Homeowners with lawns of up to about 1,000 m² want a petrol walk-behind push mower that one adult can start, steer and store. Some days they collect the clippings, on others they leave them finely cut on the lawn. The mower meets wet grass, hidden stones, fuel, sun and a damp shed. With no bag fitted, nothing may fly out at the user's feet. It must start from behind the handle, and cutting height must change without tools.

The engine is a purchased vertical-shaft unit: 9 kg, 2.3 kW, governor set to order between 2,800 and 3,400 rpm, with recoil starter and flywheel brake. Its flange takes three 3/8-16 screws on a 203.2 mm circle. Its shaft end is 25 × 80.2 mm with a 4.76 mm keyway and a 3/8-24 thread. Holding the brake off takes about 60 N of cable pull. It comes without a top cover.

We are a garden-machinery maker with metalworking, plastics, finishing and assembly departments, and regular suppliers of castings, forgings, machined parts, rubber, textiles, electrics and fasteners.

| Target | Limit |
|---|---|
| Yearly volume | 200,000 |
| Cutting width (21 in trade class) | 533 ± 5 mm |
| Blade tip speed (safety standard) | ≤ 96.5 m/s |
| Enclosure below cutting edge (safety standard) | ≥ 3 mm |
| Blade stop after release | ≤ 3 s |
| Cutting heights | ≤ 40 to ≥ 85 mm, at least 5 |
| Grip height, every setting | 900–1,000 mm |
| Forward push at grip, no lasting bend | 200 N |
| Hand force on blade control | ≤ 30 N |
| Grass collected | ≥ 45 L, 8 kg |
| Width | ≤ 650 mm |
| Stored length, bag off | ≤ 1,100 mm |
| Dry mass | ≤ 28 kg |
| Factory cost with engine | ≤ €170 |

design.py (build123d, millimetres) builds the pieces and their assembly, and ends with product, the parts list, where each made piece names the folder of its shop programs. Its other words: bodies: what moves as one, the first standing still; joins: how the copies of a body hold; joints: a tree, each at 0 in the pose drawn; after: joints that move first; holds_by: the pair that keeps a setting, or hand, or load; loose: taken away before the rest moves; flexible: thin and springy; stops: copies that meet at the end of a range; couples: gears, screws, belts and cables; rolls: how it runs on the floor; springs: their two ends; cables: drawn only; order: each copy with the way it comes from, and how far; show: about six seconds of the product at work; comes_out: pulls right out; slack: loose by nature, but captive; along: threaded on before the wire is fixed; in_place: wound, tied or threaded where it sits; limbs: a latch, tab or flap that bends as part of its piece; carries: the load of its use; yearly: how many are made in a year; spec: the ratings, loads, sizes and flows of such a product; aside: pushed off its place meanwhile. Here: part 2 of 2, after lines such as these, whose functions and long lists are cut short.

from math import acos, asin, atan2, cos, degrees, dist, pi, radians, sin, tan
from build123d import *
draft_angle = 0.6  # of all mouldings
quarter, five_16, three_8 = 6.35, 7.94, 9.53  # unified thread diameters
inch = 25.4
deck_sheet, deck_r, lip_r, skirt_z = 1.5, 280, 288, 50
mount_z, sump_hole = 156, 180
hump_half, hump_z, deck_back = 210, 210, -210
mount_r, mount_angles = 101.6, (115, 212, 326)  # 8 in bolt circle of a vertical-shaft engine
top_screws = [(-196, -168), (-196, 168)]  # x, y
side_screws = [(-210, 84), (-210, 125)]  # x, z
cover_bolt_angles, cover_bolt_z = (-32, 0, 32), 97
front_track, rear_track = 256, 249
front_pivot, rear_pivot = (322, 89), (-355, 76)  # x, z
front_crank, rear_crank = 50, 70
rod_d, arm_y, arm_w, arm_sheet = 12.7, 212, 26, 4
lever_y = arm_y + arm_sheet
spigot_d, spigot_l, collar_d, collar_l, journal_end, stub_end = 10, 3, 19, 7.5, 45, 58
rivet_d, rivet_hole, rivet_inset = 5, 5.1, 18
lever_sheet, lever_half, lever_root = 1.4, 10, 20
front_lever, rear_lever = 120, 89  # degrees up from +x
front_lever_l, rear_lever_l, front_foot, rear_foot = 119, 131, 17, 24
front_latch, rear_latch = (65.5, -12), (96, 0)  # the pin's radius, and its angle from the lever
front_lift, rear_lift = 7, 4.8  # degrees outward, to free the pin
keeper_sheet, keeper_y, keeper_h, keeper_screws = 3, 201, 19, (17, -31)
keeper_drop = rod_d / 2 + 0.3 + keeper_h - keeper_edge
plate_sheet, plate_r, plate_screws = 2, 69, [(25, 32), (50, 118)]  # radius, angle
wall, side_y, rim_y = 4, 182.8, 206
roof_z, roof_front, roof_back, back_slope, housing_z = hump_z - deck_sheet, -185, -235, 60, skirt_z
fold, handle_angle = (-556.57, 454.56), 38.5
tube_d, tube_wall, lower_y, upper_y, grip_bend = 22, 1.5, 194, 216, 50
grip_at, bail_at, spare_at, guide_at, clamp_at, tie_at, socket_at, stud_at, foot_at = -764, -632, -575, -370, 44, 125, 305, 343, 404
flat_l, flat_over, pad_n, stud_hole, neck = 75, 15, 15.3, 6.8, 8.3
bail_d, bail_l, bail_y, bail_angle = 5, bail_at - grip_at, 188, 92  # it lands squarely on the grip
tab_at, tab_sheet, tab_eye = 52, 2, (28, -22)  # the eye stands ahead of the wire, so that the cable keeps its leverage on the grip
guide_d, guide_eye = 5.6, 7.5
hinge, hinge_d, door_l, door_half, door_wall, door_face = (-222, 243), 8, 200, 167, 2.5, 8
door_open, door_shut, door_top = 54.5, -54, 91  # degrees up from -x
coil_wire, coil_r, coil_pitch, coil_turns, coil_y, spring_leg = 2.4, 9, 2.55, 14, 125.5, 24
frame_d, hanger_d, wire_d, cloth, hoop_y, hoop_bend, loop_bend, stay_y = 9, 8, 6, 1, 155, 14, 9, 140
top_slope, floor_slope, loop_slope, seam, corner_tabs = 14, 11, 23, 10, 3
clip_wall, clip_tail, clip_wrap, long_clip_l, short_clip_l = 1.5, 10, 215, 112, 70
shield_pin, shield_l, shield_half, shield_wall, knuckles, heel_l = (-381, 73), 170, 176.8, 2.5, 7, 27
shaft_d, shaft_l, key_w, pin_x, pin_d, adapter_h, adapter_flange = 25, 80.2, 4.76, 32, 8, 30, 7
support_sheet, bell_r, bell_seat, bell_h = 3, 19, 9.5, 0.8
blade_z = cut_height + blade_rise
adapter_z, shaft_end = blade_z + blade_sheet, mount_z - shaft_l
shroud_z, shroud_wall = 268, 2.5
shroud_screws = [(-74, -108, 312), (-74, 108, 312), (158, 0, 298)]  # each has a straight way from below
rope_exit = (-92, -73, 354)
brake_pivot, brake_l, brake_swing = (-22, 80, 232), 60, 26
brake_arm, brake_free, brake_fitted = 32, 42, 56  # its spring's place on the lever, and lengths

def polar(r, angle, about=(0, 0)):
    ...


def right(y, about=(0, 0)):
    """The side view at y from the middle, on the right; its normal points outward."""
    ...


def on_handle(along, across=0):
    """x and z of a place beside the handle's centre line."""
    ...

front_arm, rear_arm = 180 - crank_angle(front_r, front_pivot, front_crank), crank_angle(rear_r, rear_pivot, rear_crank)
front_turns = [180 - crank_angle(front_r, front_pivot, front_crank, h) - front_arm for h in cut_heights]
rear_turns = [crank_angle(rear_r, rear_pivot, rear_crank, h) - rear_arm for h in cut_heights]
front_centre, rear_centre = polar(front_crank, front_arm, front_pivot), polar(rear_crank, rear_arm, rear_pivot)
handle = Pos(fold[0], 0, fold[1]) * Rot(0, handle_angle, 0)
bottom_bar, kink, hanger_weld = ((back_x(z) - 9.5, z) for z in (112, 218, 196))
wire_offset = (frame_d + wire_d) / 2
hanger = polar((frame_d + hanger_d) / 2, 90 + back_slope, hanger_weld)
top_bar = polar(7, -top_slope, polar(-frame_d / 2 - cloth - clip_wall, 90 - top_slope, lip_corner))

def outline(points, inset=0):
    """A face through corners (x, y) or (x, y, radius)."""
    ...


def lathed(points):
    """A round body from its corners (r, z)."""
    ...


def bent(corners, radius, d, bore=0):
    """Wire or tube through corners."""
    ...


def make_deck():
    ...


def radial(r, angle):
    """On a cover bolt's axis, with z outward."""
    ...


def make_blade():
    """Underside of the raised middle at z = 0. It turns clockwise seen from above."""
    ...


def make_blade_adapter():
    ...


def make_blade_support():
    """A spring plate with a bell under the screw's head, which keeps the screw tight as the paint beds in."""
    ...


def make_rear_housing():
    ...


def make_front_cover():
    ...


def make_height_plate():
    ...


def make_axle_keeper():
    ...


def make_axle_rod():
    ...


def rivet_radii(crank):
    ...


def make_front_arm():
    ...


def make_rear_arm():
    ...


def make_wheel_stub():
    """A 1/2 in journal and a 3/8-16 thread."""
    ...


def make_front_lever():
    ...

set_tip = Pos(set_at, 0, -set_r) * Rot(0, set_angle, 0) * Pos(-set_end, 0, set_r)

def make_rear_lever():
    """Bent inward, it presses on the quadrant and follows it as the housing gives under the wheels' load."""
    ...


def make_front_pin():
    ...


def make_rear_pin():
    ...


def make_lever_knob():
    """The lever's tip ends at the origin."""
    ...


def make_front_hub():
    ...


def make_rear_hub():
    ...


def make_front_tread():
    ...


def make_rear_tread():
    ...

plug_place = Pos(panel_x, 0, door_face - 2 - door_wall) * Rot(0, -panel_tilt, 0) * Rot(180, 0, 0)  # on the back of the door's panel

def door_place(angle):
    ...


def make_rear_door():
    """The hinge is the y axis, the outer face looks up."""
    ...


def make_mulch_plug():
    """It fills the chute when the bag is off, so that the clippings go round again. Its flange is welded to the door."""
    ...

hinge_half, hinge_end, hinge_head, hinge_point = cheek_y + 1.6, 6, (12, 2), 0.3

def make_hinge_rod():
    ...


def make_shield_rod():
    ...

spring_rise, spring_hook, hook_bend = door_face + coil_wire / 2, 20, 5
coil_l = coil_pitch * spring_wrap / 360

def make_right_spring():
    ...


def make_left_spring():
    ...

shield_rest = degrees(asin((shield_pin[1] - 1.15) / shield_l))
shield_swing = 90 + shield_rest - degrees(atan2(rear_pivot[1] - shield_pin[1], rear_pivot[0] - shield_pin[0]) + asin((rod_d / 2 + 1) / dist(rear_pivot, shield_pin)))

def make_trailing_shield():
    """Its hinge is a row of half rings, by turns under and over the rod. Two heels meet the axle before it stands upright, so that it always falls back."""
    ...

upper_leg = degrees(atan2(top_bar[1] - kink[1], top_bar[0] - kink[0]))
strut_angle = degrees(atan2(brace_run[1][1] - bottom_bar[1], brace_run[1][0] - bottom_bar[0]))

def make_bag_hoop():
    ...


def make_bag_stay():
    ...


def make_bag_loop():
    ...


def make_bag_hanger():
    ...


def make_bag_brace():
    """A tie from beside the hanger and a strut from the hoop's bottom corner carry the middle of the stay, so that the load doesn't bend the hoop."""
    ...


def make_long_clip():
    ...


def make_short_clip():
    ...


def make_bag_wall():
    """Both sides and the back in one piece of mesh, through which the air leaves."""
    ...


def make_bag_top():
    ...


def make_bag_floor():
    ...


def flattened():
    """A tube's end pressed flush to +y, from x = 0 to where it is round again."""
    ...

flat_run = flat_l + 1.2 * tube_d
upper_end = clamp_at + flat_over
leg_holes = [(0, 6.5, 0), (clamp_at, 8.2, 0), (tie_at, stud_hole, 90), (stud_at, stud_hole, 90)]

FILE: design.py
def make_lower_handle():
    """x runs down the leg from the folding pivot; drawn for the left side."""
    with BuildPart() as leg:
        with Locations((-flat_over, 0, 0)):
            add(flattened())
        with BuildSketch(Plane.YZ.offset(flat_run - flat_over)):
            Circle(tube_d / 2)
            Circle(tube_d / 2 - tube_wall, mode=Mode.SUBTRACT)
        extrude(amount=foot_at - flat_run + flat_over)
        with BuildSketch(Plane.XZ.shift_origin((clamp_at, 0, 0))):  # for the carriage screw's neck
            Rectangle(neck, neck)
        extrude(amount=tube_d, both=True, mode=Mode.SUBTRACT)
        for x, d, turn in leg_holes:
            with Locations(Pos(x, 0, 0) * Rot(turn - 90, 0, 0)):
                Hole(d / 2)
    return leg.part

def make_upper_handle():
    start = upper_end - flat_run
    with BuildPart() as bow:
        add(bent([(start, -upper_y, 0), (grip_at, -upper_y, 0), (grip_at, upper_y, 0), (start, upper_y, 0)], grip_bend, tube_d, tube_d - 2 * tube_wall))
        with Locations(Pos(upper_end, upper_y) * Rot(0, 0, 180), Pos(upper_end, -upper_y) * Rot(0, 180, 0)):
            add(flattened())
        with BuildSketch(Plane.XZ):
            for x, d in upper_holes:
                with Locations((x, 0)):
                    Circle(d / 2)
        extrude(amount=upper_y + tube_d, both=True, mode=Mode.SUBTRACT)
        with BuildSketch(Plane.XZ.shift_origin((bail_at, 0, 0))):
            Circle(bail_hole / 2)
        extrude(amount=upper_y, both=True, mode=Mode.SUBTRACT)
    return bow.part


upper_holes, bail_hole = [(0, 9.7), (clamp_at, 8.2), (guide_at, 6.8), (spare_at, 6.8)], 5.5
bail_bend, bail_corner, bail_knee = 5.5, 30, upper_y - tube_d / 2 - 4.5
bail_half = [(upper_y, 0), (bail_knee, 0), (bail_knee, 17), (bail_y, 36), (bail_y, bail_l)]
bail_corners = [(0, -y, z) for y, z in bail_half] + [(0, y, z) for y, z in bail_half[::-1]]
bail_radii = [bail_bend] * 3 + [bail_corner] * 2 + [bail_bend] * 3
bail_swing = 180 - handle_angle - bail_angle - degrees(acos(((bail_at - grip_at) ** 2 + bail_l ** 2 - ((tube_d + bail_d) / 2) ** 2) / (2 * (bail_at - grip_at) * bail_l)))


def make_bail():
    return bent(bail_corners, bail_radii, bail_d)


def make_cable_tab():
    with BuildPart() as tab:
        with BuildSketch():
            x, y = tab_eye
            add(outline([(0, -12), (x + 2, y - 8, 5), (x + 9, y + 3, 5), (4, 13, 4), (-24, 6, 3)]))
            with Locations(tab_eye):
                Circle(1.75, mode=Mode.SUBTRACT)
        extrude(amount=tab_sheet)
    return tab.part


shoulder_d, shoulder_l, pivot_l, pivot_head, pivot_af = 9.5, 3.2, 17, 4, 12.7


def pivot_profile(thread_d):
    t, r = thread_d / 2, shoulder_d / 2
    return [(0, -pivot_l), (t, -pivot_l), (t, -shoulder_l), (r, -shoulder_l), (r, 0), (7.4, 0), (7.4, pivot_head - 0.5), (6.4, pivot_head), (0, pivot_head)]


def make_shoulder_screw():
    """A 3/8 x 1/8 in shoulder and a 1/4-20 thread."""
    with BuildPart() as screw:
        add(lathed(pivot_profile(quarter)))
        with BuildSketch():
            RegularPolygon(pivot_af / 2, 6, major_radius=False)
        extrude(amount=20, both=True, mode=Mode.INTERSECT)
    return screw.part


guide_shank, guide_thread, guide_wrap = 42, 20, 265
guide_tip = polar(guide_eye + guide_d / 2, 180 + guide_wrap, (guide_eye, 0))  # bears on the tube
guide_y = upper_y + guide_tip[1] + (tube_d ** 2 / 4 - guide_tip[0] ** 2) ** 0.5


def make_rope_guide():
    """An open eye about the origin's side, on a shank along +y with a 1/4-20 thread."""
    with BuildPart() as guide:
        with BuildLine() as path:
            shank = Line((0, guide_shank), (0, 0))
            JernArc(shank @ 1, shank % 1, guide_eye, guide_wrap)
        with BuildSketch(Plane.XZ.offset(-guide_shank)):
            Circle(guide_d / 2)
        sweep(path=path.wire())
        with BuildSketch(Plane.XZ.offset(-guide_shank)):
            Circle(quarter / 2)
        extrude(amount=guide_thread)
    return guide.part


knob_floor, lobe_z, wing_z, wing_top, stud_l = 4, 5, 8, 19, 44.5


def make_wing_knob():
    """It is moulded round a 5/16-18 nut, 1/2 in across flats."""
    wings = [(-46, 0, 5), (0, -11, 22), (46, 0, 5), (0, 11, 22)]
    with BuildPart() as knob:
        Cone(8.5, 9.5, wing_z, align=(Align.CENTER, Align.CENTER, Align.MIN))
        with BuildSketch(Plane.XY.offset(wing_z)):
            add(outline(wings))
        extrude(amount=wing_top - wing_z, taper=2)
        with BuildSketch(Plane.XY.offset(wing_top)):
            add(outline(wings, 2.6))
        extrude(amount=wing_z + 2.5 - wing_top, taper=2, mode=Mode.SUBTRACT)
        add(lathed([(0, wing_z), (9.4, wing_z), (9.1, wing_top - 0.5), (0, wing_top - 0.5)]))
        add(hexagon(12.7, knob_floor, knob_floor + 0.85 * five_16), mode=Mode.SUBTRACT)
        add(lathed([(0, 0), (4.8, 0), (4.8, 10), (5.3, 10), (5.4, 12.5), (7.4, 12.5), (7.8, wing_top), (0, wing_top)]), mode=Mode.SUBTRACT)
    return knob.part


def lobed_knob(insert_h, bore):
    """It is moulded round a 1/4-20 nut or screw head, 7/16 in across flats."""
    top = knob_floor + insert_h
    with BuildPart() as knob:
        Cone(8.4, 8.8, lobe_z, align=(Align.CENTER, Align.CENTER, Align.MIN))
        with BuildSketch(Plane.XY.offset(lobe_z)):
            Circle(8.8)
            with PolarLocations(11, 4):
                SlotOverall(11, 4)
        extrude(amount=10, taper=1)
        add(hexagon(11.1, knob_floor, top), mode=Mode.SUBTRACT)
        add(lathed([(0, 0), (bore / 2, 0), (bore / 2, top), (4.6, top), (4.7, top + 1.5), (6.4, top + 1.5), (6.6, 15), (0, 15)]), mode=Mode.SUBTRACT)
    return knob.part


def make_small_knob():
    return lobed_knob(0.65 * quarter, quarter)


def make_guide_knob():
    return lobed_knob(0.85 * quarter, 8)


grip_neck, grip_top, grip_wall = 27, 48, 2.5


def grip_form(inset):
    with BuildPart() as form:
        add(lathed([(0, inset), (6.5 - inset, inset), (8 - inset, grip_neck + inset), (0, grip_neck + inset)]))
        with BuildSketch(Plane.XY.offset(grip_top)):
            RectangleRounded(76 - 2 * inset, 20 - 2 * inset, 6 - inset)
        extrude(amount=grip_neck + inset - grip_top, taper=3)
    return form.part


def make_starter_grip():
    """The rope enters along z, and its knot lies in the neck."""
    with BuildPart() as grip:
        add(grip_form(0))
        add(grip_form(grip_wall), mode=Mode.SUBTRACT)
        Hole(2.25)
    return grip.part


# ---------------------------------------------------------------- engine

def shroud_form(inset):
    """A skirt, sloping shoulders and a top panel that falls toward the nose."""
    with BuildPart() as form:
        with BuildSketch(Plane.XY.offset(shroud_z - (inset > 0))):
            add(outline([(-134, -122, 50), (0, -126, 400), (184, -68, 16), (184, 68, 16), (0, 126, 400), (-134, 122, 50)], inset))
        extrude(amount=125, taper=1)
        with BuildSketch(Plane.XZ):
            add(outline([(-150, 250), (200, 250), (200, 284), (150, 333, 150), (55, 377, 150), (-72, 381, 12), (-150, 328)], inset))
        extrude(amount=140, both=True, mode=Mode.INTERSECT)
        with BuildPart(mode=Mode.INTERSECT):
            for x, top, top_z, eave, eave_z in ((-140, 78, 381, 124, 336), (-30, 68, 381, 124, 333), (80, 55, 366, 101, 318), (190, 52, 304, 68, 290)):
                run = (140 - top) / (eave - top)
                with BuildSketch(Plane.YZ.offset(x)):
                    ridge, edge = top_z + 40 * (top_z - eave_z) / (eave - top), top_z - run * (top_z - eave_z)
                    add(outline([(-140, 200), (140, 200), (140, edge), (top - 40, ridge), (40 - top, ridge), (-140, edge)], inset))
            loft()
    return form.part


def make_engine_shroud():
    with BuildPart() as shroud:
        add(shroud_form(0))
        with BuildPart(mode=Mode.SUBTRACT):
            add(shroud_form(shroud_wall))
            for x, y, z in shroud_screws:
                with Locations((x, y, z)):
                    add(lathed([(1.95, 0), (4.8, 0), (5.3, 48), (1.5, 48)]), mode=Mode.SUBTRACT)
        with BuildSketch(Plane.XY.offset(400)):  # window for the rope
            add(outline([(-106, -90, 4), (-52, -98, 3), (-52, -86, 3), (-74, -80, 3), (-90, -62, 3), (-88, -22, 3), (-102, -22, 3)]))
        extrude(amount=-62, taper=draft_angle, mode=Mode.SUBTRACT)
        with BuildSketch(Plane.XY.offset(385)):  # air inlet over the blower, in slots too narrow for fingers
            with GridLocations(11, 56, 11, 2):
                RectangleRounded(6, 50, 2)
        extrude(amount=-20, taper=draft_angle, mode=Mode.SUBTRACT)
    return shroud.part


def block(x0, x1, y0, y1, z0, z1, r):
    with BuildPart() as body:
        with BuildSketch(Plane.XY.offset(z0)):
            with Locations(((x0 + x1) / 2, (y0 + y1) / 2)):
                RectangleRounded(x1 - x0, y1 - y0, r)
        extrude(amount=z1 - z0)
    return body.part


def make_engine():
    """Bought: sump, crankcase, cylinder, blower, recoil starter, muffler under its heat shield, and spark plug."""
    bx, by, bz = brake_pivot
    with BuildPart() as engine:
        add(lathed([(0, 108), (26, 108), (30, 122), (80, 126), (85, mount_z), (114, mount_z), (114, mount_z + 11), (0, mount_z + 11)]))
        add([block(-122, 60, -70, 70, mount_z + 11, shroud_z, 28), block(0, 134, -68, 66, 165, 262, 6), block(128, 160, -92, -24, 246, 261, 2), block(0, 110, -98, -60, 215, 240, 3)])
        with Locations([(*polar(mount_r, a), mount_z + 15) for a in mount_angles]):
            Cylinder(10, 30)
        add(block(40, 141, 88, 137, 166, 255, 4))  # the shield stands off the muffler, and is open to the cooling air
        add(block(41, 140, 80, 136, 160, 254, 3), mode=Mode.SUBTRACT)
        add([block(50, 131, 90, 127, 174, 238, 8), block(70, 110, 60, 92, 190, 230, 4), block(85, 95, 120, 136.5, 200, 210, 2)])
        add(lathed([(0, shroud_z), (60, shroud_z), (60, 314), (88, 314), (88, 329), (64, 336), (60, 360, 4), (0, 360)]))
        add(block(0, 134, -30, 30, 262, shroud_screws[2][2] - 3, 6))
        for x, y, z in shroud_screws:
            with BuildSketch(Plane.XY.offset(z - 3)):
                SlotCenterPoint((0.7 * x, 0.7 * y), (x, y), 14)
            extrude(amount=3)
        add(bent([(-40, -30, 348), (-70, -56, 348), rope_exit], 10, 10))
        with Locations(Pos(134, 23, 207) * Rot(0, 90, 0)):
            add(lathed([(0, 0), (13, 0), (13, 8), (9, 10), (9, 28, 4), (0, 28)]))
        add(bent([(152, 23, 207), (154, 50, 186), (130, 58, 180)], 12, 9))
        add([block(bx - 40, bx + brake_fitted + 6, 60, by + brake_l + 8, bz - 4, bz, 4), block(bx - 40, bx - 37, by + brake_l - 8, by + brake_l + 8, bz, bz + 12, 1)])
        with Locations((bx + brake_fitted + 3.5, by + brake_arm, bz + 8)):
            Box(3, 14, 16)
        with Locations(brake_pivot):
            add(lathed([(0, 0), (3, 0), (3, 3.3), (6, 3.3), (6, 6), (0, 6)]))
        with Locations([(x, y, z - 1.5) for x, y, z in shroud_screws]):
            Cylinder(2.7, 3, mode=Mode.SUBTRACT)
        with Locations([(*polar(mount_r, a), mount_z) for a in mount_angles]):
            Cylinder(three_8 / 2, 54, mode=Mode.SUBTRACT)
        add(lathed([(0, 100), (shaft_d / 2 + 0.05, 100), (shaft_d / 2 + 0.05, 150), (20.1, 150), (20.1, 160.2), (0, 160.2)]), mode=Mode.SUBTRACT)
    return engine.part


def make_fuel_tank():
    """Part of the engine: tank, cap, carburettor, primer, throttle lever and air cleaner, all outside the shroud."""
    cleaner = [(50, -164, 14), (163, -164, 14), (163, -85, 14), (50, -114, 14)]
    with BuildPart() as tank:
        add([block(-26, 158, -173, -98, 195, 242, 7), block(-34, 160, -177, -98, 242, 246, 4), block(128, 160, -132, -92, 246, 284, 2)])
        with Locations(Pos(8, -140, 246) * Rot(30, 0, 0)):  # the filler leans away from the engine
            add(lathed([(0, -12), (21, -12), (20, 18, 3), (0, 18)]))
        with Locations((95, -131, 246)):
            add(lathed([(0, 0), (22, 0), (22, 5), (17, 6), (17, 62), (0, 62)]))
        with Locations(Pos(100, -138, 272) * Rot(90, 0, 0)):
            add(lathed([(0, 0), (13, 0), (13, 14), (18, 14), (18, 26), (12, 26), (11, 22), (9, 30, 6), (0, 31)]))
        with BuildSketch(Plane.XY.offset(284)):
            Polygon((152, -131), (189, -97), (170, -97), (146, -120), align=None)
        extrude(amount=2)
        add([block(143, 158, -136, -121, 284, 294, 2), block(172, 187, -99, -97, 284, 303, 0.5)])
        for z, high, inset, taper in ((306, 5, 6, 0), (311, 5, 3, 0), (316, 7, 0, 0), (323, 25, 3, 12)):
            with BuildSketch(Plane.XY.offset(z)):
                add(outline(cleaner, inset))
            extrude(amount=high, taper=taper)
    return tank.part


def make_crankshaft():
    with BuildPart() as shaft:  # only its end, 25 mm x 3-5/32 in with a 3/16 in keyway
        add(lathed([(0, shaft_end), (shaft_d / 2, shaft_end), (shaft_d / 2, 150.1), (20, 150.1), (20, 160), (0, 160)]))
        with Locations((0, shaft_d / 2, shaft_end)):
            Box(key_w, 5, 2 * adapter_h, mode=Mode.SUBTRACT)
        with Locations((0, 0, shaft_end)):
            Cylinder(three_8 / 2, 68, mode=Mode.SUBTRACT)
    return shaft.part


def make_brake_lever():
    with BuildPart() as lever:  # it frees the flywheel and the ignition
        with BuildSketch(Plane.XY.offset(0.1)):
            SlotCenterPoint((0, brake_l / 2), (0, brake_l), 14)
            Circle(3.1, mode=Mode.SUBTRACT)
        extrude(amount=3)
        with Locations((0, brake_arm, 10)):
            Box(4, 12, 14)
    return lever.part


def make_brake_spring():
    return lathed([(4.9, 0), (6.5, 0), (6.5, brake_fitted), (4.9, brake_fitted)])  # 63 N with the brake on, 113 N with it off


# ---------------------------------------------------------------- bought fasteners

def hexagon(across, z0, z1):
    with BuildPart() as body:
        with BuildSketch(Plane.XY.offset(z0)):
            RegularPolygon(across / 2, 6, major_radius=False)
        extrude(amount=z1 - z0)
    return body.part


def make_screw(d, length, across, washer=0):
    with BuildPart() as screw:
        add(lathed([(0, -length), (d / 2 - 0.6, -length), (d / 2, 0.6 - length), (d / 2, 0), (washer / 2 or d / 2 + 0.1, 0), (washer / 2 or d / 2 + 0.1, 1.2), (0, 2.4)]))
        add(hexagon(across, 0, 0.65 * d + (washer > 0)))
    return screw.part


def make_nut(d, across, washer=0):
    with BuildPart() as nut:
        add(hexagon(across, 0, 0.85 * d + (washer > 0) * 1.5))
        if washer:
            add(lathed([(0, 0), (washer / 2, 0), (washer / 2, 1.2), (0, 3.5)]))
        Hole(d / 2)
        Cone(0.54 * d, d / 2, 1.6, align=(Align.CENTER, Align.CENTER, Align.MIN), mode=Mode.SUBTRACT)
    return nut.part


def make_square_nut():
    with BuildPart() as nut:
        Box(11.1, 11.1, 4.8, align=(Align.CENTER, Align.CENTER, Align.MIN))
        Hole(quarter / 2)
    return nut.part


def make_carriage_screw():
    """The short square neck of ASME B18.5, which ends inside the lower handle's flat."""
    with BuildPart() as screw:
        add(lathed([(0, -19), (five_16 / 2, -19), (five_16 / 2, 0), (9, 0), (9, 1), (5, 4, 8), (0, 4)]))
        Box(8, 8, 2.8, align=(Align.CENTER, Align.CENTER, Align.MAX))
    return screw.part


def make_tapping_screw(d, length):
    return lathed([(0, -length), (0.1 * d, -length), (d / 2, 0.8 * d - length), (d / 2, 0), (0.95 * d, 0), (0.95 * d, 0.48 * d), (0.63 * d, 0.83 * d), (0, 0.83 * d)])


def make_rivet():
    grip = arm_sheet + lever_sheet
    return lathed([(0, 3), (2.8, 2.2), (4.35, 0), (rivet_d / 2, 0), (rivet_d / 2, -grip), (4.35, -grip), (2.8, -grip - 2.2), (0, -grip - 3)])

def make_push_nut():
    return lathed([(hinge_d / 2 - 0.1, 1.2), (5.5, 0), (7.5, 0), (7.5, 0.4), (5.7, 0.4), (hinge_d / 2 - 0.1, 1.8)])

def make_cable_clip():
    """The control cable's anchor: it snaps round the tube, with a peg in its hole."""
    r = tube_d / 2
    with BuildPart() as clip:
        with BuildSketch(Plane.YZ):
            Circle(r + 2)
            with Locations((-r - 4, 0)):
                RectangleRounded(12, 11, 3)
            Circle(r, mode=Mode.SUBTRACT)
            with Locations((r, 0)):
                Rectangle(r, 2 * r - 1.2, mode=Mode.SUBTRACT)
        extrude(amount=15, both=True)
        with BuildSketch(right(r + 1)):
            Circle(3.2)
        extrude(amount=-5)
    return clip.part


def make_cable_tie():
    with BuildPart() as tie:
        with BuildSketch(Plane.YZ):
            Circle(tube_d / 2 + 1)
            with Locations((0, -tube_d / 2 - 2)):
                Rectangle(6, 4)
            Circle(tube_d / 2, mode=Mode.SUBTRACT)
        extrude(amount=2.4, both=True)
    return tie.part


def side(sign, y, about=(0, 0), angle=0):
    """On the right (sign -1) or left (sign 1), z outward, x at angle in the side view."""
    return Location(Plane((about[0], sign * y, about[1]), x_dir=(cos(radians(angle)), 0, sin(radians(angle))), z_dir=(0, sign, 0)))


def inward(place):
    return place * Rot(180, 0, 0)


def on_leg(sign, start, along, angle):
    """A clip's place on a leg of the hoop, which rises from start at angle."""
    return side(sign, hoop_y, polar(along, angle, start), angle - 90) * Rot(90, 0, 0)


sides = (-1, 1)
axles = ((front_pivot, front_arm, front_centre), (rear_pivot, rear_arm, rear_centre))
rivets = [polar(r, arm, pivot) for (pivot, arm, _), crank in zip(axles, (front_crank, rear_crank)) for r in rivet_radii(crank)]
bail_place = Pos(on_handle(bail_at)[0], 0, on_handle(bail_at)[1]) * Rot(0, 90 - bail_angle, 0)
tab_place = bail_place * Pos(0, bail_y, tab_at) * Location(Plane.XZ.offset(bail_d / 2))
guide_place = handle * Pos(guide_at, -guide_y, 0) * Rot(0, -90, 0)
eye = (guide_place * Pos(guide_eye, 0, 0)).position
rope_way = (eye - Vector(rope_exit)).normalized()
grip_rest = 5.03  # the recoil spring draws the grip against the eye
grip_place = Location(Plane(eye + rope_way * grip_rest, x_dir=rope_way.cross(Vector(0, 1, -0.06)), z_dir=rope_way))
top_place = Pos(top_bar[0], 0, top_bar[1]) * Rot(0, top_slope, 0)
floor_place = Pos(bottom_bar[0], 0, bottom_bar[1]) * Rot(0, floor_slope, 0) * Rot(180, 0, 0)
brake_hook = Pos(brake_pivot) * Pos(2, brake_arm, 10) * Rot(0, 90, 0)
front_lever_place, rear_lever_place = side(-1, lever_y, front_pivot, front_lever), side(-1, lever_y, rear_pivot, rear_lever)
joint_y = lower_y + tube_d / 2  # where the flats of the two handles meet

if __name__ == "__main__":
    front_hub, rear_hub, front_tread, rear_tread = make_front_hub(), make_rear_hub(), make_front_tread(), make_rear_tread()
    rod, stub, keeper, knob, small_knob = make_axle_rod(), make_wheel_stub(), make_axle_keeper(), make_lever_knob(), make_small_knob()
    front_link, rear_link, leg, wing_knob, pivot_screw = make_front_arm(), make_rear_arm(), make_lower_handle(), make_wing_knob(), make_shoulder_screw()
    deck_screw, cover_bolt, cover_nut = make_screw(five_16, 19, 9.5, 17), make_screw(five_16, 19, 12.7, 17), make_nut(five_16, 12.7, 17)
    engine_screw, wheel_nut, pivot_nut = make_screw(three_8, inch, 14.3, 21), make_nut(three_8, 14.3, 21), make_nut(quarter, 11.1, 15)
    stud, square_nut, carriage_screw, knob_nut = make_screw(quarter, stud_l, 11.1), make_square_nut(), make_carriage_screw(), make_nut(five_16, 12.7)
    small_screw, plate_screw, rivet = make_tapping_screw(4.8, 16), make_tapping_screw(6.3, 19), make_rivet()
    push_nut, brace, long_clip, short_clip = make_push_nut(), make_bag_brace(), make_long_clip(), make_short_clip()
    assembly = Compound(children=[
        Location() * make_deck(),  # Deck-1
        Location() * make_rear_housing(),  # Rear housing-1
        Location() * make_front_cover(),  # Front cover-1
        *[Pos(x, y, hump_z) * deck_screw for x, y in top_screws],  # Deck screw
        *[side(s, hump_half, at) * deck_screw for s in sides for at in side_screws],  # Deck screw
        *[inward(radial(deck_r - deck_sheet - 0.12, a)) * cover_bolt for a in cover_bolt_angles],  # Cover bolt
        *[radial(deck_r + 4.1, a) * cover_nut for a in cover_bolt_angles],  # Cover nut
        side(-1, rim_y, front_pivot) * make_height_plate(),  # Height plate-1
        *[side(-1, rim_y + plate_sheet, polar(r, a, front_pivot)) * plate_screw for r, a in plate_screws],  # Plate screw
        *[side(s, keeper_y, (x + sum(keeper_screws) / 2, z - keeper_drop)) * keeper for (x, z), _, _ in axles for s in sides],  # Axle keeper
        *[side(s, keeper_y + keeper_sheet, (x + k, z - keeper_drop)) * small_screw for (x, z), _, _ in axles for s in sides for k in keeper_screws],  # Keeper screw
        *[side(1, 0, pivot) * rod for pivot, _, _ in axles],  # Axle rod
        *[side(s, arm_y, front_pivot, front_arm) * front_link for s in sides],  # Front arm
        *[side(s, arm_y, rear_pivot, rear_arm) * rear_link for s in sides],  # Rear arm
        *[side(s, lever_y, centre) * stub for _, _, centre in axles for s in sides],  # Wheel stub
        front_lever_place * make_front_lever(),  # Front lever-1
        rear_lever_place * make_rear_lever(),  # Rear lever-1
        *[side(-1, lever_y + lever_sheet, at) * rivet for at in rivets],  # Lever rivet
        front_lever_place * Pos(*polar(*front_latch)) * make_front_pin(),  # Front pin-1
        rear_lever_place * set_tip * Pos(*polar(*rear_latch)) * make_rear_pin(),  # Rear pin-1
        front_lever_place * Pos(front_lever_l, 0, lever_sheet / 2) * knob,  # Lever knob-1
        rear_lever_place * set_tip * Pos(rear_lever_l, 0, lever_sheet / 2) * knob,  # Lever knob-2
        *[side(s, front_track, front_centre) * front_hub for s in sides],  # Front hub
        *[side(s, front_track, front_centre) * front_tread for s in sides],  # Front tread
        *[side(s, rear_track, rear_centre) * rear_hub for s in sides],  # Rear hub
        *[side(s, rear_track, rear_centre) * rear_tread for s in sides],  # Rear tread
        *[side(s, lever_y + journal_end, centre) * wheel_nut for _, _, centre in axles for s in sides],  # Wheel nut
        Pos(shield_pin[0], 0, shield_pin[1]) * Rot(0, -shield_rest, 0) * make_trailing_shield(),  # Trailing shield-1
        side(-1, 0, shield_pin) * make_shield_rod(),  # Shield rod-1
        door_place(door_open) * make_rear_door(),  # Rear door-1
        door_place(door_open) * plug_place * make_mulch_plug(),  # Mulch plug-1
        side(-1, 0, hinge) * make_hinge_rod(),  # Hinge rod-1
        *[side(1, y, at) * push_nut for y, at in ((hinge_half, hinge), (side_y, shield_pin))],  # Push nut
        side(-1, coil_y, hinge) * make_right_spring(),  # Right spring-1
        side(-1, -coil_y, hinge) * make_left_spring(),  # Left spring-1
        Location() * make_bag_hoop(),  # Bag hoop-1
        top_place * make_bag_stay(),  # Bag stay-1
        Pos(top_bar[0], 0, top_bar[1]) * Rot(0, loop_slope, 0) * Pos(0, 0, wire_offset) * make_bag_loop(),  # Bag loop-1
        side(1, 0, hanger) * make_bag_hanger(),  # Bag hanger-1
        *[Location(right(s * (wire_offset - hoop_y))) * brace for s in sides],  # Bag brace
        Location() * make_bag_wall(),  # Bag wall-1
        top_place * make_bag_top(),  # Bag top-1
        floor_place * make_bag_floor(),  # Bag floor-1
        *[place * Pos(0, s * (17 + long_clip_l / 2), 0) * Rot(90, 0, 0) * long_clip for place in (top_place, floor_place) for s in sides],  # Long clip
        *[on_leg(s, kink, 115, upper_leg) * long_clip for s in sides],  # Long clip
        *[on_leg(s, bottom_bar, 17 + short_clip_l / 2, back_slope) * short_clip for s in sides],  # Short clip
        *[handle * Pos(0, s * lower_y, 0) * Rot(90 - 90 * s, 0, 0) * leg for s in sides],  # Lower handle
        *[handle * Pos(stud_at, s * lower_y, pad_n) * small_knob for s in sides],  # Small knob
        *[handle * Pos(stud_at, s * lower_y, pad_n + knob_floor) * stud for s in sides],  # Knob stud
        *[inward(handle * Pos(stud_at, s * lower_y, -pad_n)) * square_nut for s in sides],  # Square nut
        handle * make_upper_handle(),  # Upper handle-1
        *[side(s, joint_y + shoulder_l, fold) * pivot_screw for s in sides],  # Shoulder screw
        *[inward(side(s, joint_y - 2 * tube_wall, fold)) * pivot_nut for s in sides],  # Pivot nut
        *[inward(side(s, joint_y - 2 * tube_wall, on_handle(clamp_at), -handle_angle)) * carriage_screw for s in sides],  # Carriage screw
        *[side(s, joint_y + 2 * tube_wall, on_handle(clamp_at), 10) * wing_knob for s in sides],  # Wing knob
        *[side(s, joint_y + 2 * tube_wall + knob_floor, on_handle(clamp_at), 10) * knob_nut for s in sides],  # Knob nut
        bail_place * make_bail(),  # Bail-1
        tab_place * make_cable_tab(),  # Cable tab-1
        handle * Pos(guide_at, upper_y, 0) * make_cable_clip(),  # Cable clip-1
        handle * Pos(tie_at + 20, lower_y, 0) * make_cable_tie(),  # Cable tie-1
        guide_place * make_rope_guide(),  # Rope guide-1
        inward(side(-1, upper_y - tube_d / 2, on_handle(guide_at))) * make_guide_knob(),  # Guide knob-1
        inward(side(-1, upper_y - tube_d / 2 - knob_floor, on_handle(guide_at))) * make_nut(quarter, 11.1),  # Guide nut-1
        grip_place * make_starter_grip(),  # Starter grip-1
        Location() * make_engine(),  # Engine-1
        Location() * make_fuel_tank(),  # Fuel tank-1
        Location() * make_crankshaft(),  # Crankshaft-1
        Pos(brake_pivot) * make_brake_lever(),  # Brake lever-1
        brake_hook * make_brake_spring(),  # Brake spring-1
        *[inward(Pos(*polar(mount_r, a), mount_z - deck_sheet)) * engine_screw for a in mount_angles],  # Engine screw
        Location() * make_engine_shroud(),  # Engine shroud-1
        *[inward(Pos(x, y, z - 3)) * small_screw for x, y, z in shroud_screws],  # Shroud screw
        Pos(0, 0, adapter_z) * make_blade_adapter(),  # Blade adapter-1
        Pos(0, 0, blade_z) * make_blade(),  # Blade-1
        inward(Pos(0, 0, blade_z)) * make_blade_support(),  # Blade support-1
        inward(Pos(0, 0, blade_z - support_sheet - bell_h)) * make_screw(three_8, 38.1, 15.9),  # Blade screw-1
    ])


# ---------------------------------------------------------------- product

def made(name, material, finish, **more):
    return {name: {"folder": name.lower().replace(" ", "_"), "material": material, "finish": finish, **more}}


def thread(male, d, per_inch, z0, z1):
    """A unified thread along z; it forms its own nut if per_inch is negative."""
    return [{"male": male, "d": d, "pitch": round(inch / per_inch, 3), "from": [0, 0, z0], "to": [0, 0, z1]}]


def steel(name, threads):
    return {"bought": name, "material": "bolt steel 23MnB4", "finish": "zinc steel", "threads": threads}


def copies(name, *numbers):
    return [f"{name}-{n}" for n in numbers]


def put(names, way, travel):
    return {"put": names.split(",") if isinstance(names, str) else names, "from": list(way), "travel": travel}


def xyz(at, y=0):
    return [at[0], y, at[1]]


def spot(place, *at):
    return list((place * Pos(*at)).position)


up, down, ahead, behind, to_left, to_right = (0, 0, 1), (0, 0, -1), (1, 0, 0), (-1, 0, 0), (0, 1, 0), (0, -1, 0)
outward = {-1: to_right, 1: to_left}
up_leg, down_leg, over_leg = (xyz(polar(1, a - handle_angle)) for a in (180, 0, 90))
knob_off, screw_out, door_lift, bag_out, rope_pull = 40 * 360, 22, 36, 400, 1000
bag_way = xyz(polar(1, 102))
black, zinc, paint = "black plastic", "zinc steel", "black paint"
engine_unit = "petrol engine 148 cc 2.3 kW, vertical shaft, with recoil starter, flywheel brake and shielded muffler"
tab_hole = spot(tab_place, *tab_eye, -2.2)  # the cable lies beside the tab, with its Z-end in the eye
brake_eye = [brake_pivot[0], brake_pivot[1] + brake_l, brake_pivot[2] + 5]
wheels = [("front right", "Front", 1), ("front left", "Front", 2), ("rear right", "Rear", 1), ("rear left", "Rear", 2)]

# each clip of the bag, and the cloth that it is sewn on
clips = list(zip(copies("Long clip", *range(1, 7)) + copies("Short clip", 1, 2), 2 * ["Bag top-1"] + 2 * ["Bag floor-1"] + 4 * ["Bag wall-1"]))


def axle_steps(n, end):
    """Weld an axle, lay it in its saddles, and fit its keepers and lever."""
    return [
        {"group": f"{end} axle", "steps": [
            {"put": [f"Axle rod-{n}"]}, *both(f"{end} arm", travel=20), *both("Wheel stub", travel=20, first=2 * n - 1)]},
        put(f"@{end} axle", down, 120),
        *[step for k, s in zip((2 * n - 1, 2 * n), sides) for step in (put(f"Axle keeper-{k}", down, 40), put(copies("Keeper screw", 2 * k - 1, 2 * k), outward[s], 25))],
        # the lever can be riveted on beforehand, and is then bent aside as the axle goes in
        {"group": f"{end} lever", "steps": [
            {"put": [f"{end} lever-1"]}, put(f"{end} pin-1", to_left, 15), put(f"Lever knob-{n}", xyz(polar(1, (front_lever, rear_lever)[n - 1])), 30)]},
        put(f"@{end} lever", to_right, 80), put(copies("Lever rivet", 2 * n - 1, 2 * n), to_right, 20)]


def both(name, way=1, travel=40, first=1):
    """The right copy and the left, each from its own side, or from the middle."""
    return [put(f"{name}-{first + k}", outward[s * way], travel) for k, s in enumerate(sides)]


def overmoulded(insert, skin, way=None):
    return {"group": skin, "steps": [{"put": [insert]}, put(skin, way, 60) if way else {"put": [skin], "in_place": "poured"}]}


product = {
    "name": "Walk-behind push lawn mower",
    "yearly": 200000,
    "pieces": {
        **made("Deck", "steel DC01", "#b81d17 paint"),
        **made("Rear housing", "PP-GF30", black), **made("Front cover", "PP-GF30", black), **made("Rear door", "PP", black), **made("Engine shroud", "PP", black),
        **made("Trailing shield", "LDPE", black), **made("Mulch plug", "PP", black),
        **made("Height plate", "structural steel S355", zinc), **made("Axle keeper", "mild steel S235", zinc),
        **made("Axle rod", "structural steel S355", zinc), **made("Front arm", "structural steel S355", zinc), **made("Rear arm", "structural steel S355", zinc),
        **made("Wheel stub", "cold-heading steel C10C", zinc, threads=thread(True, three_8, 16, journal_end + 1.6, stub_end)),
        **made("Front lever", "spring steel", zinc), **made("Rear lever", "spring steel", zinc), **made("Lever knob", "TPE", black),
        **made("Front pin", "cold-heading steel C10C", zinc, set=True), **made("Rear pin", "cold-heading steel C10C", zinc, set=True),
        **made("Front hub", "PP", "light grey plastic"), **made("Rear hub", "PP", "light grey plastic"),
        **made("Front tread", "TPE", "black rubber"), **made("Rear tread", "TPE", "black rubber"),
        **made("Hinge rod", "cold-heading steel C10C", zinc), **made("Shield rod", "cold-heading steel C10C", zinc),
        **made("Right spring", "stainless spring steel 301", "stainless steel"), **made("Left spring", "stainless spring steel 301", "stainless steel"),
        **made("Bag hoop", "structural steel S355", zinc), **made("Bag stay", "structural steel S355", zinc),
        **made("Bag loop", "structural steel S355", zinc), **made("Bag hanger", "structural steel S355", zinc), **made("Bag brace", "structural steel S355", zinc),
        **made("Long clip", "PP", black, flexible=True), **made("Short clip", "PP", black, flexible=True),
        # polyester: mesh for the wall, close-woven for top and floor
        **made("Bag wall", "fabric", "dark grey fabric"), **made("Bag top", "fabric", "dark grey fabric"), **made("Bag floor", "fabric", "dark grey fabric"),
        **made("Lower handle", "structural steel S355", paint), **made("Upper handle", "mild steel S235", paint),
        **made("Bail", "structural steel S355", zinc), **made("Cable tab", "mild steel S235", zinc),
        **made("Shoulder screw", "cold-heading steel C10C", zinc, threads=thread(True, quarter, 20, -4.5, -17)),
        **made("Rope guide", "mild steel S235", zinc, threads=[{"male": True, "d": quarter, "pitch": 1.27, "from": [0, guide_shank, 0], "to": [0, guide_shank - guide_thread, 0]}]),
        **made("Wing knob", "PA6", black), **made("Small knob", "PA6", black), **made("Guide knob", "PA6", black), **made("Starter grip", "PP", black),
        **made("Blade", "alloy steel 42CrMo4", paint),
        **made("Blade adapter", "sintered steel", "blackened steel"), **made("Blade support", "steel C45", zinc),
        "Engine": {"bought": engine_unit, "material": "aluminium A380", "finish": "aluminium", "grams": 7600,
                   "threads": [{"male": False, "d": three_8, "pitch": 1.588, "from": [*polar(mount_r, a), mount_z], "to": [*polar(mount_r, a), mount_z + 27]} for a in mount_angles]},
        "Fuel tank": {"bought": engine_unit, "material": "steel DC01", "finish": "dark grey paint", "grams": 900},
        "Crankshaft": {"bought": engine_unit, "material": "ductile iron", "finish": "steel", "grams": 420, "threads": thread(False, three_8, 24, shaft_end, shaft_end + 34)},
        "Brake lever": {"bought": engine_unit, "material": "steel DC01", "finish": zinc, "grams": 20},
        "Brake spring": {"bought": f"tension spring 1.6 x 13, 13 coils, free length {brake_free}, of the engine's brake", "material": "spring steel", "finish": zinc},  # it comes hooked on the engine
        "Deck screw": steel("thread-forming hex washer screw 5/16-14 x 3/4", thread(True, five_16, -14, 0, -19)),
        "Cover bolt": steel("hex flange screw 5/16-18 x 3/4", thread(True, five_16, 18, 0, -19)),
        "Cover nut": steel("flanged locknut 5/16-18", thread(False, five_16, 18, 1.6, 8.2)),
        "Engine screw": steel("hex washer screw 3/8-16 x 1, thread lock", thread(True, three_8, 16, 0, -inch)),
        "Blade screw": steel("hex screw 3/8-24 x 1-1/2, grade 8, threaded to the head, thread lock", thread(True, three_8, 24, 0, -38.1)),
        "Wheel nut": steel("flanged locknut 3/8-16", thread(False, three_8, 16, 1.6, 9.6)),
        "Pivot nut": steel("flanged locknut 1/4-20", thread(False, quarter, 20, 1.6, 6.9)),
        "Carriage screw": steel("carriage screw 5/16-18 x 3/4, short square neck", thread(True, five_16, 18, -3, -19)),
        "Knob nut": steel("hex nut 5/16-18", thread(False, five_16, 18, 1.6, 6.7)),
        "Knob stud": steel("hex screw 1/4-20 x 1-3/4", thread(True, quarter, 20, -20, -stud_l)),
        "Square nut": steel("square nut 1/4-20", thread(False, quarter, 20, 0, 4.8)),
        "Guide nut": steel("hex nut 1/4-20", thread(False, quarter, 20, 1.6, 5.4)),
        "Plate screw": {"bought": "TAPPING 6.3x19"}, "Keeper screw": {"bought": "TAPPING 4.8x16"}, "Shroud screw": {"bought": "TAPPING 4.8x16"},
        "Lever rivet": {"bought": "RIVET 5x5.4"},
        "Push nut": {"bought": "push nut for an 8 mm rod", "material": "spring steel", "finish": zinc, "flexible": True},
        "Cable clip": {"bought": "engine control cable 975 mm with snap-on anchor for a 22 mm tube", "material": "PA6", "finish": black},
        "Cable tie": {"bought": "cable tie 4.8 x 120", "material": "PA6", "finish": black, "flexible": True},
    },

    "bodies": {
        "chassis": ["Deck-1"],
        "front axle": ["Axle rod-1", *copies("Front arm", 1, 2), *copies("Wheel stub", 1, 2), *copies("Wheel nut", 1, 2), "Front lever-1", "Front pin-1", *copies("Lever rivet", 1, 2), "Lever knob-1"],
        "rear axle": ["Axle rod-2", *copies("Rear arm", 1, 2), *copies("Wheel stub", 3, 4), *copies("Wheel nut", 3, 4), "Rear lever-1", "Rear pin-1", *copies("Lever rivet", 3, 4), "Lever knob-2"],
        **{f"{name} wheel": [f"{end} hub-{n}", f"{end} tread-{n}"] for name, end, n in wheels},
        "cutter": ["Crankshaft-1", "Blade adapter-1", "Blade-1", "Blade support-1", "Blade screw-1"],
        "brake": ["Brake lever-1"],
        "door": ["Rear door-1", "Mulch plug-1"],
        "shield": ["Trailing shield-1"],
        "bag": [f"Bag {name}-1" for name in ("hoop", "stay", "loop", "hanger", "wall", "top", "floor")] + copies("Bag brace", 1, 2) + [clip for clip, *_ in clips],
        "upper handle": ["Upper handle-1", "Cable clip-1", "Rope guide-1", "Guide knob-1", "Guide nut-1"],
        **{f"wing knob {n}": [f"Wing knob-{n}", f"Knob nut-{n}"] for n in (1, 2)},
        **{f"carriage screw {n}": [f"Carriage screw-{n}"] for n in (1, 2)},
        "bail": ["Bail-1", "Cable tab-1"],
        "starter": ["Starter grip-1"],
    },
    "joins": [
        *[[f"Axle rod-{n}", f"{end} arm-{k}", "weld"] for n, end in ((1, "Front"), (2, "Rear")) for k in (1, 2)],  # plug welds
        *[[f"Wheel stub-{k}", f"{end} arm-{n}", "weld"] for k, (_, end, n) in enumerate(wheels, 1)],
        ["Front pin-1", "Front lever-1", "stake"], ["Rear pin-1", "Rear lever-1", "stake"],
        ["Lever knob-1", "Front lever-1", "press"], ["Lever knob-2", "Rear lever-1", "press"],
        *[[f"{end} tread-{n}", f"{end} hub-{n}", "overmould"] for _, end, n in wheels],
        *[[f"Bag {name}-1", "Bag hoop-1", "weld"] for name in ("stay", "loop", "hanger")],  # gas-shielded fillets
        ["Bag top-1", "Bag wall-1", "sew"], ["Bag floor-1", "Bag wall-1", "sew"],
        *[[f"Bag brace-{n}", f"Bag {name}-1", "weld"] for n in (1, 2) for name in ("hoop", "stay")],
        *[join for clip, panel in clips for join in ([clip, panel, "sew"], [clip, "Bag hoop-1", "snap"])],
        ["Mulch plug-1", "Rear door-1", "weld"],  # vibration welded
        ["Cable tab-1", "Bail-1", "weld"],
        *[[f"Wing knob-{n}", f"Knob nut-{n}", "overmould"] for n in (1, 2)], *[[f"Small knob-{n}", f"Knob stud-{n}", "overmould"] for n in (1, 2)],
        ["Guide knob-1", "Guide nut-1", "overmould"],
        ["Push nut-1", "Hinge rod-1", "press"], ["Push nut-2", "Shield rod-1", "press"], ["Cable clip-1", "Upper handle-1", "snap"], ["Cable tie-1", "Lower handle-2", "tie"],
    ],
    "joints": [
        {"name": "blade", "type": "hinge", "on": "chassis", "moves": "cutter", "at": [0, 0, mount_z], "axis": down},
        # the wheels stay on the ground and the deck rises
        {"name": "front height", "type": "hinge", "on": "chassis", "moves": "front axle", "at": xyz(front_pivot), "axis": to_right, "range": [front_turns[0], front_turns[-1]],
         "after": {"front latch": front_lift}, "holds_by": ["Front pin-1", "Height plate-1"]},
        {"name": "rear height", "type": "hinge", "on": "chassis", "moves": "rear axle", "at": xyz(rear_pivot), "axis": to_right, "range": [rear_turns[-1], rear_turns[0]],
         "after": {"rear latch": rear_lift}, "holds_by": ["Rear pin-1", "Rear housing-1"]},
        *[{"name": f"{name} wheel", "type": "hinge", "on": f"{end.lower()} axle", "moves": f"{name} wheel", "axis": to_left,
           "at": xyz(front_centre, (2 * n - 3) * front_track) if end == "Front" else xyz(rear_centre, (2 * n - 3) * rear_track)} for name, end, n in wheels],
        {"name": "door", "type": "hinge", "on": "chassis", "moves": "door", "at": xyz(hinge), "axis": to_left, "range": [door_shut - door_open, door_top - door_open], "after": {"bag": bag_out}},
        # the bag hangs in two hooks by its weight, and is lifted out and carried off
        {"name": "bag", "type": "slide", "on": "chassis", "moves": "bag", "at": xyz(hanger), "axis": bag_way, "range": [0, bag_out], "after": {"door": door_lift}, "loose": True},
        {"name": "shield", "type": "hinge", "on": "chassis", "moves": "shield", "at": xyz(shield_pin), "axis": to_left, "range": [0, shield_swing]},  # it trails on the ground, and hangs lower at a higher cut
        *[{"name": f"wing knob {n}", "type": "screw", "on": f"carriage screw {n}", "moves": f"wing knob {n}", "at": xyz(on_handle(clamp_at), s * joint_y), "axis": outward[s], "pitch": inch / 18, "range": [0, knob_off], "comes_out": True} for n, s in zip((1, 2), sides)],
        *[{"name": f"carriage screw {n}", "type": "slide", "on": "chassis", "moves": f"carriage screw {n}", "at": xyz(on_handle(clamp_at), s * joint_y), "axis": outward[-s], "range": [0, screw_out], "comes_out": True, "after": {"door": door_lift, "bag": bag_out, f"wing knob {n}": knob_off}} for n, s in zip((1, 2), sides)],
        # both wing knobs clamp the fold, and their carriage screws pin it
        {"name": "fold", "type": "hinge", "on": "chassis", "moves": "upper handle", "at": xyz(fold), "axis": to_left, "range": [0, 141],  # the bail then lies just above the air cleaner
         "after": {"door": door_lift, "bag": bag_out, "wing knob 1": knob_off, "wing knob 2": knob_off, "carriage screw 1": screw_out, "carriage screw 2": screw_out}, "holds_by": ["Wing knob-1", "Upper handle-1"]},
        {"name": "bail", "type": "hinge", "on": "upper handle", "moves": "bail", "at": xyz(on_handle(bail_at)), "axis": to_right, "range": [0, bail_swing], "holds_by": "hand"},
        {"name": "brake", "type": "hinge", "on": "chassis", "moves": "brake", "at": list(brake_pivot), "axis": up, "range": [0, brake_swing]},
        # the grip is captive on its rope, which cranks the engine and is wound back by the recoil spring
        {"name": "starter", "type": "slide", "on": "upper handle", "moves": "starter", "at": list(eye), "axis": list(rope_way), "range": [0, rope_pull], "slack": True},
    ],
    "limbs": [{"name": f"{end.lower()} latch", "of": f"{end} lever-1", "box": [[lever_root, polar(*latch)[1] - 11, -12], [length + 1, 11, 3]], "at": spot(place, lever_root, 0, lever_sheet / 2),
               "axis": xyz(polar(1, angle - 90)), "range": [0, lift], "with": [f"Lever knob-{n}", f"{end} pin-1"]}
              for end, n, place, angle, length, latch, lift in (("Front", 1, front_lever_place, front_lever, front_lever_l, front_latch, front_lift), ("Rear", 2, rear_lever_place, rear_lever, rear_lever_l, rear_latch, rear_lift))],
    "stops": [{"joint": "bail", "at": bail_swing, "between": ["Bail-1", "Upper handle-1"]}, {"joint": "door", "at": door_shut - door_open, "between": ["Rear door-1", "Rear housing-1"]},
              {"joint": "door", "at": door_top - door_open, "between": ["Rear door-1", "Rear housing-1"]}, {"joint": "shield", "at": shield_swing, "between": ["Trailing shield-1", "Axle rod-2"]},
              {"joint": "front height", "at": front_turns[0], "between": ["Front arm-2", "Front cover-1"]}, {"joint": "front height", "at": front_turns[-1], "between": ["front latch", "Front cover-1"]},
              {"joint": "rear height", "at": rear_turns[0], "between": ["Rear arm-1", "Rear housing-1"]}],
    "couples": [{"follows": "brake", "drive": "bail", "ratio": brake_swing / bail_swing, "cable": True}],  # the cable is drawn fastest at the start of the swing
    "rolls": {"along": ahead, "wheels": [[f"{name} wheel", f"{end} tread-{n}"] for name, end, n in wheels]},
    "springs": [{"copy": f"{name} spring-1", "from": ["chassis", [hinge[0] - coil_r, s * coil_y, hinge[1] - spring_leg]],
                 "to": ["door", spot(door_place(door_open), -coil_r - spring_hook, s * (coil_y + coil_l), spring_rise)]} for name, s in (("Right", -1), ("Left", 1))]
    + [{"copy": "Brake spring-1", "from": ["brake", spot(brake_hook, 0, 0, 0)], "to": ["chassis", spot(brake_hook, 0, 0, brake_fitted)]}],
    "cables": [
        {"d": 4, "finish": "black rope", "through": [["chassis", list(rope_exit), list(rope_way)], ["upper handle", list(eye), list(rope_way)], ["starter", spot(grip_place, 0, 0, 4), list(rope_way)]]},
        {"d": 4.5, "finish": "black rubber", "through": [
            ["bail", tab_hole, down_leg], ["upper handle", spot(handle, guide_at, upper_y - 16, 0), down_leg],
            ["chassis", spot(handle, tie_at + 20, lower_y - 13.5, 0), down_leg], ["chassis", [-250, 176, 275], [1, -0.05, -0.6]],
            ["chassis", [brake_eye[0] - 40, *brake_eye[1:]], ahead], ["brake", brake_eye, ahead]]},
    ],
    "order": [
        {"put": ["Deck-1"]},
        {"group": "front end", "steps": [
            {"put": ["Front cover-1"]}, put("Height plate-1", to_right, 20), put(copies("Plate screw", 1, 2), to_right, 30),
            *axle_steps(1, "Front")]},
        put("@front end", ahead, 80),
        *[step for n, a in enumerate(cover_bolt_angles, 1) for step in (put(f"Cover bolt-{n}", (*polar(-1, a), 0), 30), put(f"Cover nut-{n}", (*polar(1, a), 0), 16))],
        {"group": "rear end", "steps": [
            {"put": ["Rear housing-1"]}, put("Trailing shield-1", down, 60), put("Shield rod-1", to_right, 420), put("Push nut-2", to_left, 35), *axle_steps(2, "Rear"),
            {"group": "door", "steps": [{"put": ["Rear door-1"]}, put("Mulch plug-1", xyz(polar(1, 270 - door_open)), 40)]},
            # the springs are wound up as they go in
            put("@door", up, 60), put("Right spring-1", over_leg, 40), put("Left spring-1", over_leg, 40), put("Hinge rod-1", to_right, 400), put("Push nut-1", to_left, 15)]},
        put("@rear end", behind, 80),
        put(copies("Deck screw", 1, 2), up, 30), put(copies("Deck screw", 3, 4), to_right, 30), put(copies("Deck screw", 5, 6), to_left, 30),
        *[step for k, (_, end, n) in enumerate(wheels, 1) for step in (
            overmoulded(f"{end} hub-{n}", f"{end} tread-{n}"), put(f"@{end} tread-{n}", outward[2 * n - 3], 70), put(f"Wheel nut-{k}", outward[2 * n - 3], 30))],
        {"group": "engine", "steps": [
            {"put": ["Engine-1", "Fuel tank-1", "Crankshaft-1", "Brake lever-1"]}, put("Brake spring-1", up, 20), put("Engine shroud-1", up, 120),
            put(copies("Shroud screw", 1, 2, 3), down, 200)]},
        put("@engine", up, 120), put(copies("Engine screw", 1, 2, 3), down, 40),
        put("Blade adapter-1", down, 40), put("Blade-1", down, 40), put("Blade support-1", down, 20), put("Blade screw-1", down, 50),
        put(copies("Lower handle", 1, 2), up_leg, 120), *both("Square nut"),
        *[step for n in (1, 2) for step in (overmoulded(f"Knob stud-{n}", f"Small knob-{n}", over_leg), put(f"@Small knob-{n}", over_leg, 50))],
        put("Upper handle-1", over_leg, 60), *both("Shoulder screw"), *both("Pivot nut", -1), *both("Carriage screw", -1),
        *[step for n, s in zip((1, 2), sides) for step in (overmoulded(f"Knob nut-{n}", f"Wing knob-{n}", outward[s]), put(f"@Wing knob-{n}", outward[s], 30))],
        {"group": "bail", "steps": [{"put": ["Bail-1"]}, put("Cable tab-1", to_right, 20)]}, put("@bail", up, 40),  # its legs are squeezed together and spring into the holes
        put("Cable clip-1", to_right, 30), {"put": ["Cable tie-1"], "in_place": "tied"},
        put("Rope guide-1", to_right, 60), overmoulded("Guide nut-1", "Guide knob-1", to_left), put("@Guide knob-1", to_left, 30), put("Starter grip-1", rope_way, 40),
        {"group": "bag", "steps": [
            {"put": ["Bag hoop-1"]}, put("Bag stay-1", behind, 20), put("Bag loop-1", up, 20), put("Bag hanger-1", behind, 20),
            put(copies("Bag brace", 1, 2), xyz(polar(1, strut_angle)), 60),
            {"group": "cloth", "steps": [
                {"put": ["Bag wall-1"]}, put("Bag top-1", up, 40), put("Bag floor-1", down, 40), *[put(clip, ahead, 30) for clip, _ in clips]]},
            put("@cloth", xyz(polar(-1, -top_slope)), 600)]},  # the frame goes into the sewn bag, and the clips are turned over it
        {**put("@bag", bag_way, bag_out), "aside": {name: [120, 0, 200] for name in ("Rear door-1", "Mulch plug-1")}},  # the door is swung up on its hinge
    ],
    "carries": [{"on": ["Bag floor-1"], "newtons": 80}],
    "spec": {"size": [1530, 576, 980], "grams": 24800, "rpm": 3100, "use": "outdoor", "mates": [["Deck-1", f"PCD {2 * mount_r}"]],
             "work": [{"drive": "bail", "by": "hand", "out": "brake", "travel": brake_swing, "newtons": 3400}],
             "loads": [{"on": "Upper handle-1", "newtons": 200, "way": ahead, "at": xyz(on_handle(grip_at))}, {"joint": "blade", "newton_metres": 7.5}]},
    "show": [
        {"move": {"bail": bail_swing}, "seconds": 0.8},
        {"move": {"starter": 600, "blade": 720}, "seconds": 0.7},
        {"move": {"starter": 0, "blade": 2160}, "seconds": 0.7, "steady": True},
        {"move": {"roll": 700, "blade": 9000}, "seconds": 3, "steady": True},
        {"move": {"bail": 0, "blade": 9720}, "seconds": 0.8},
    ],
}
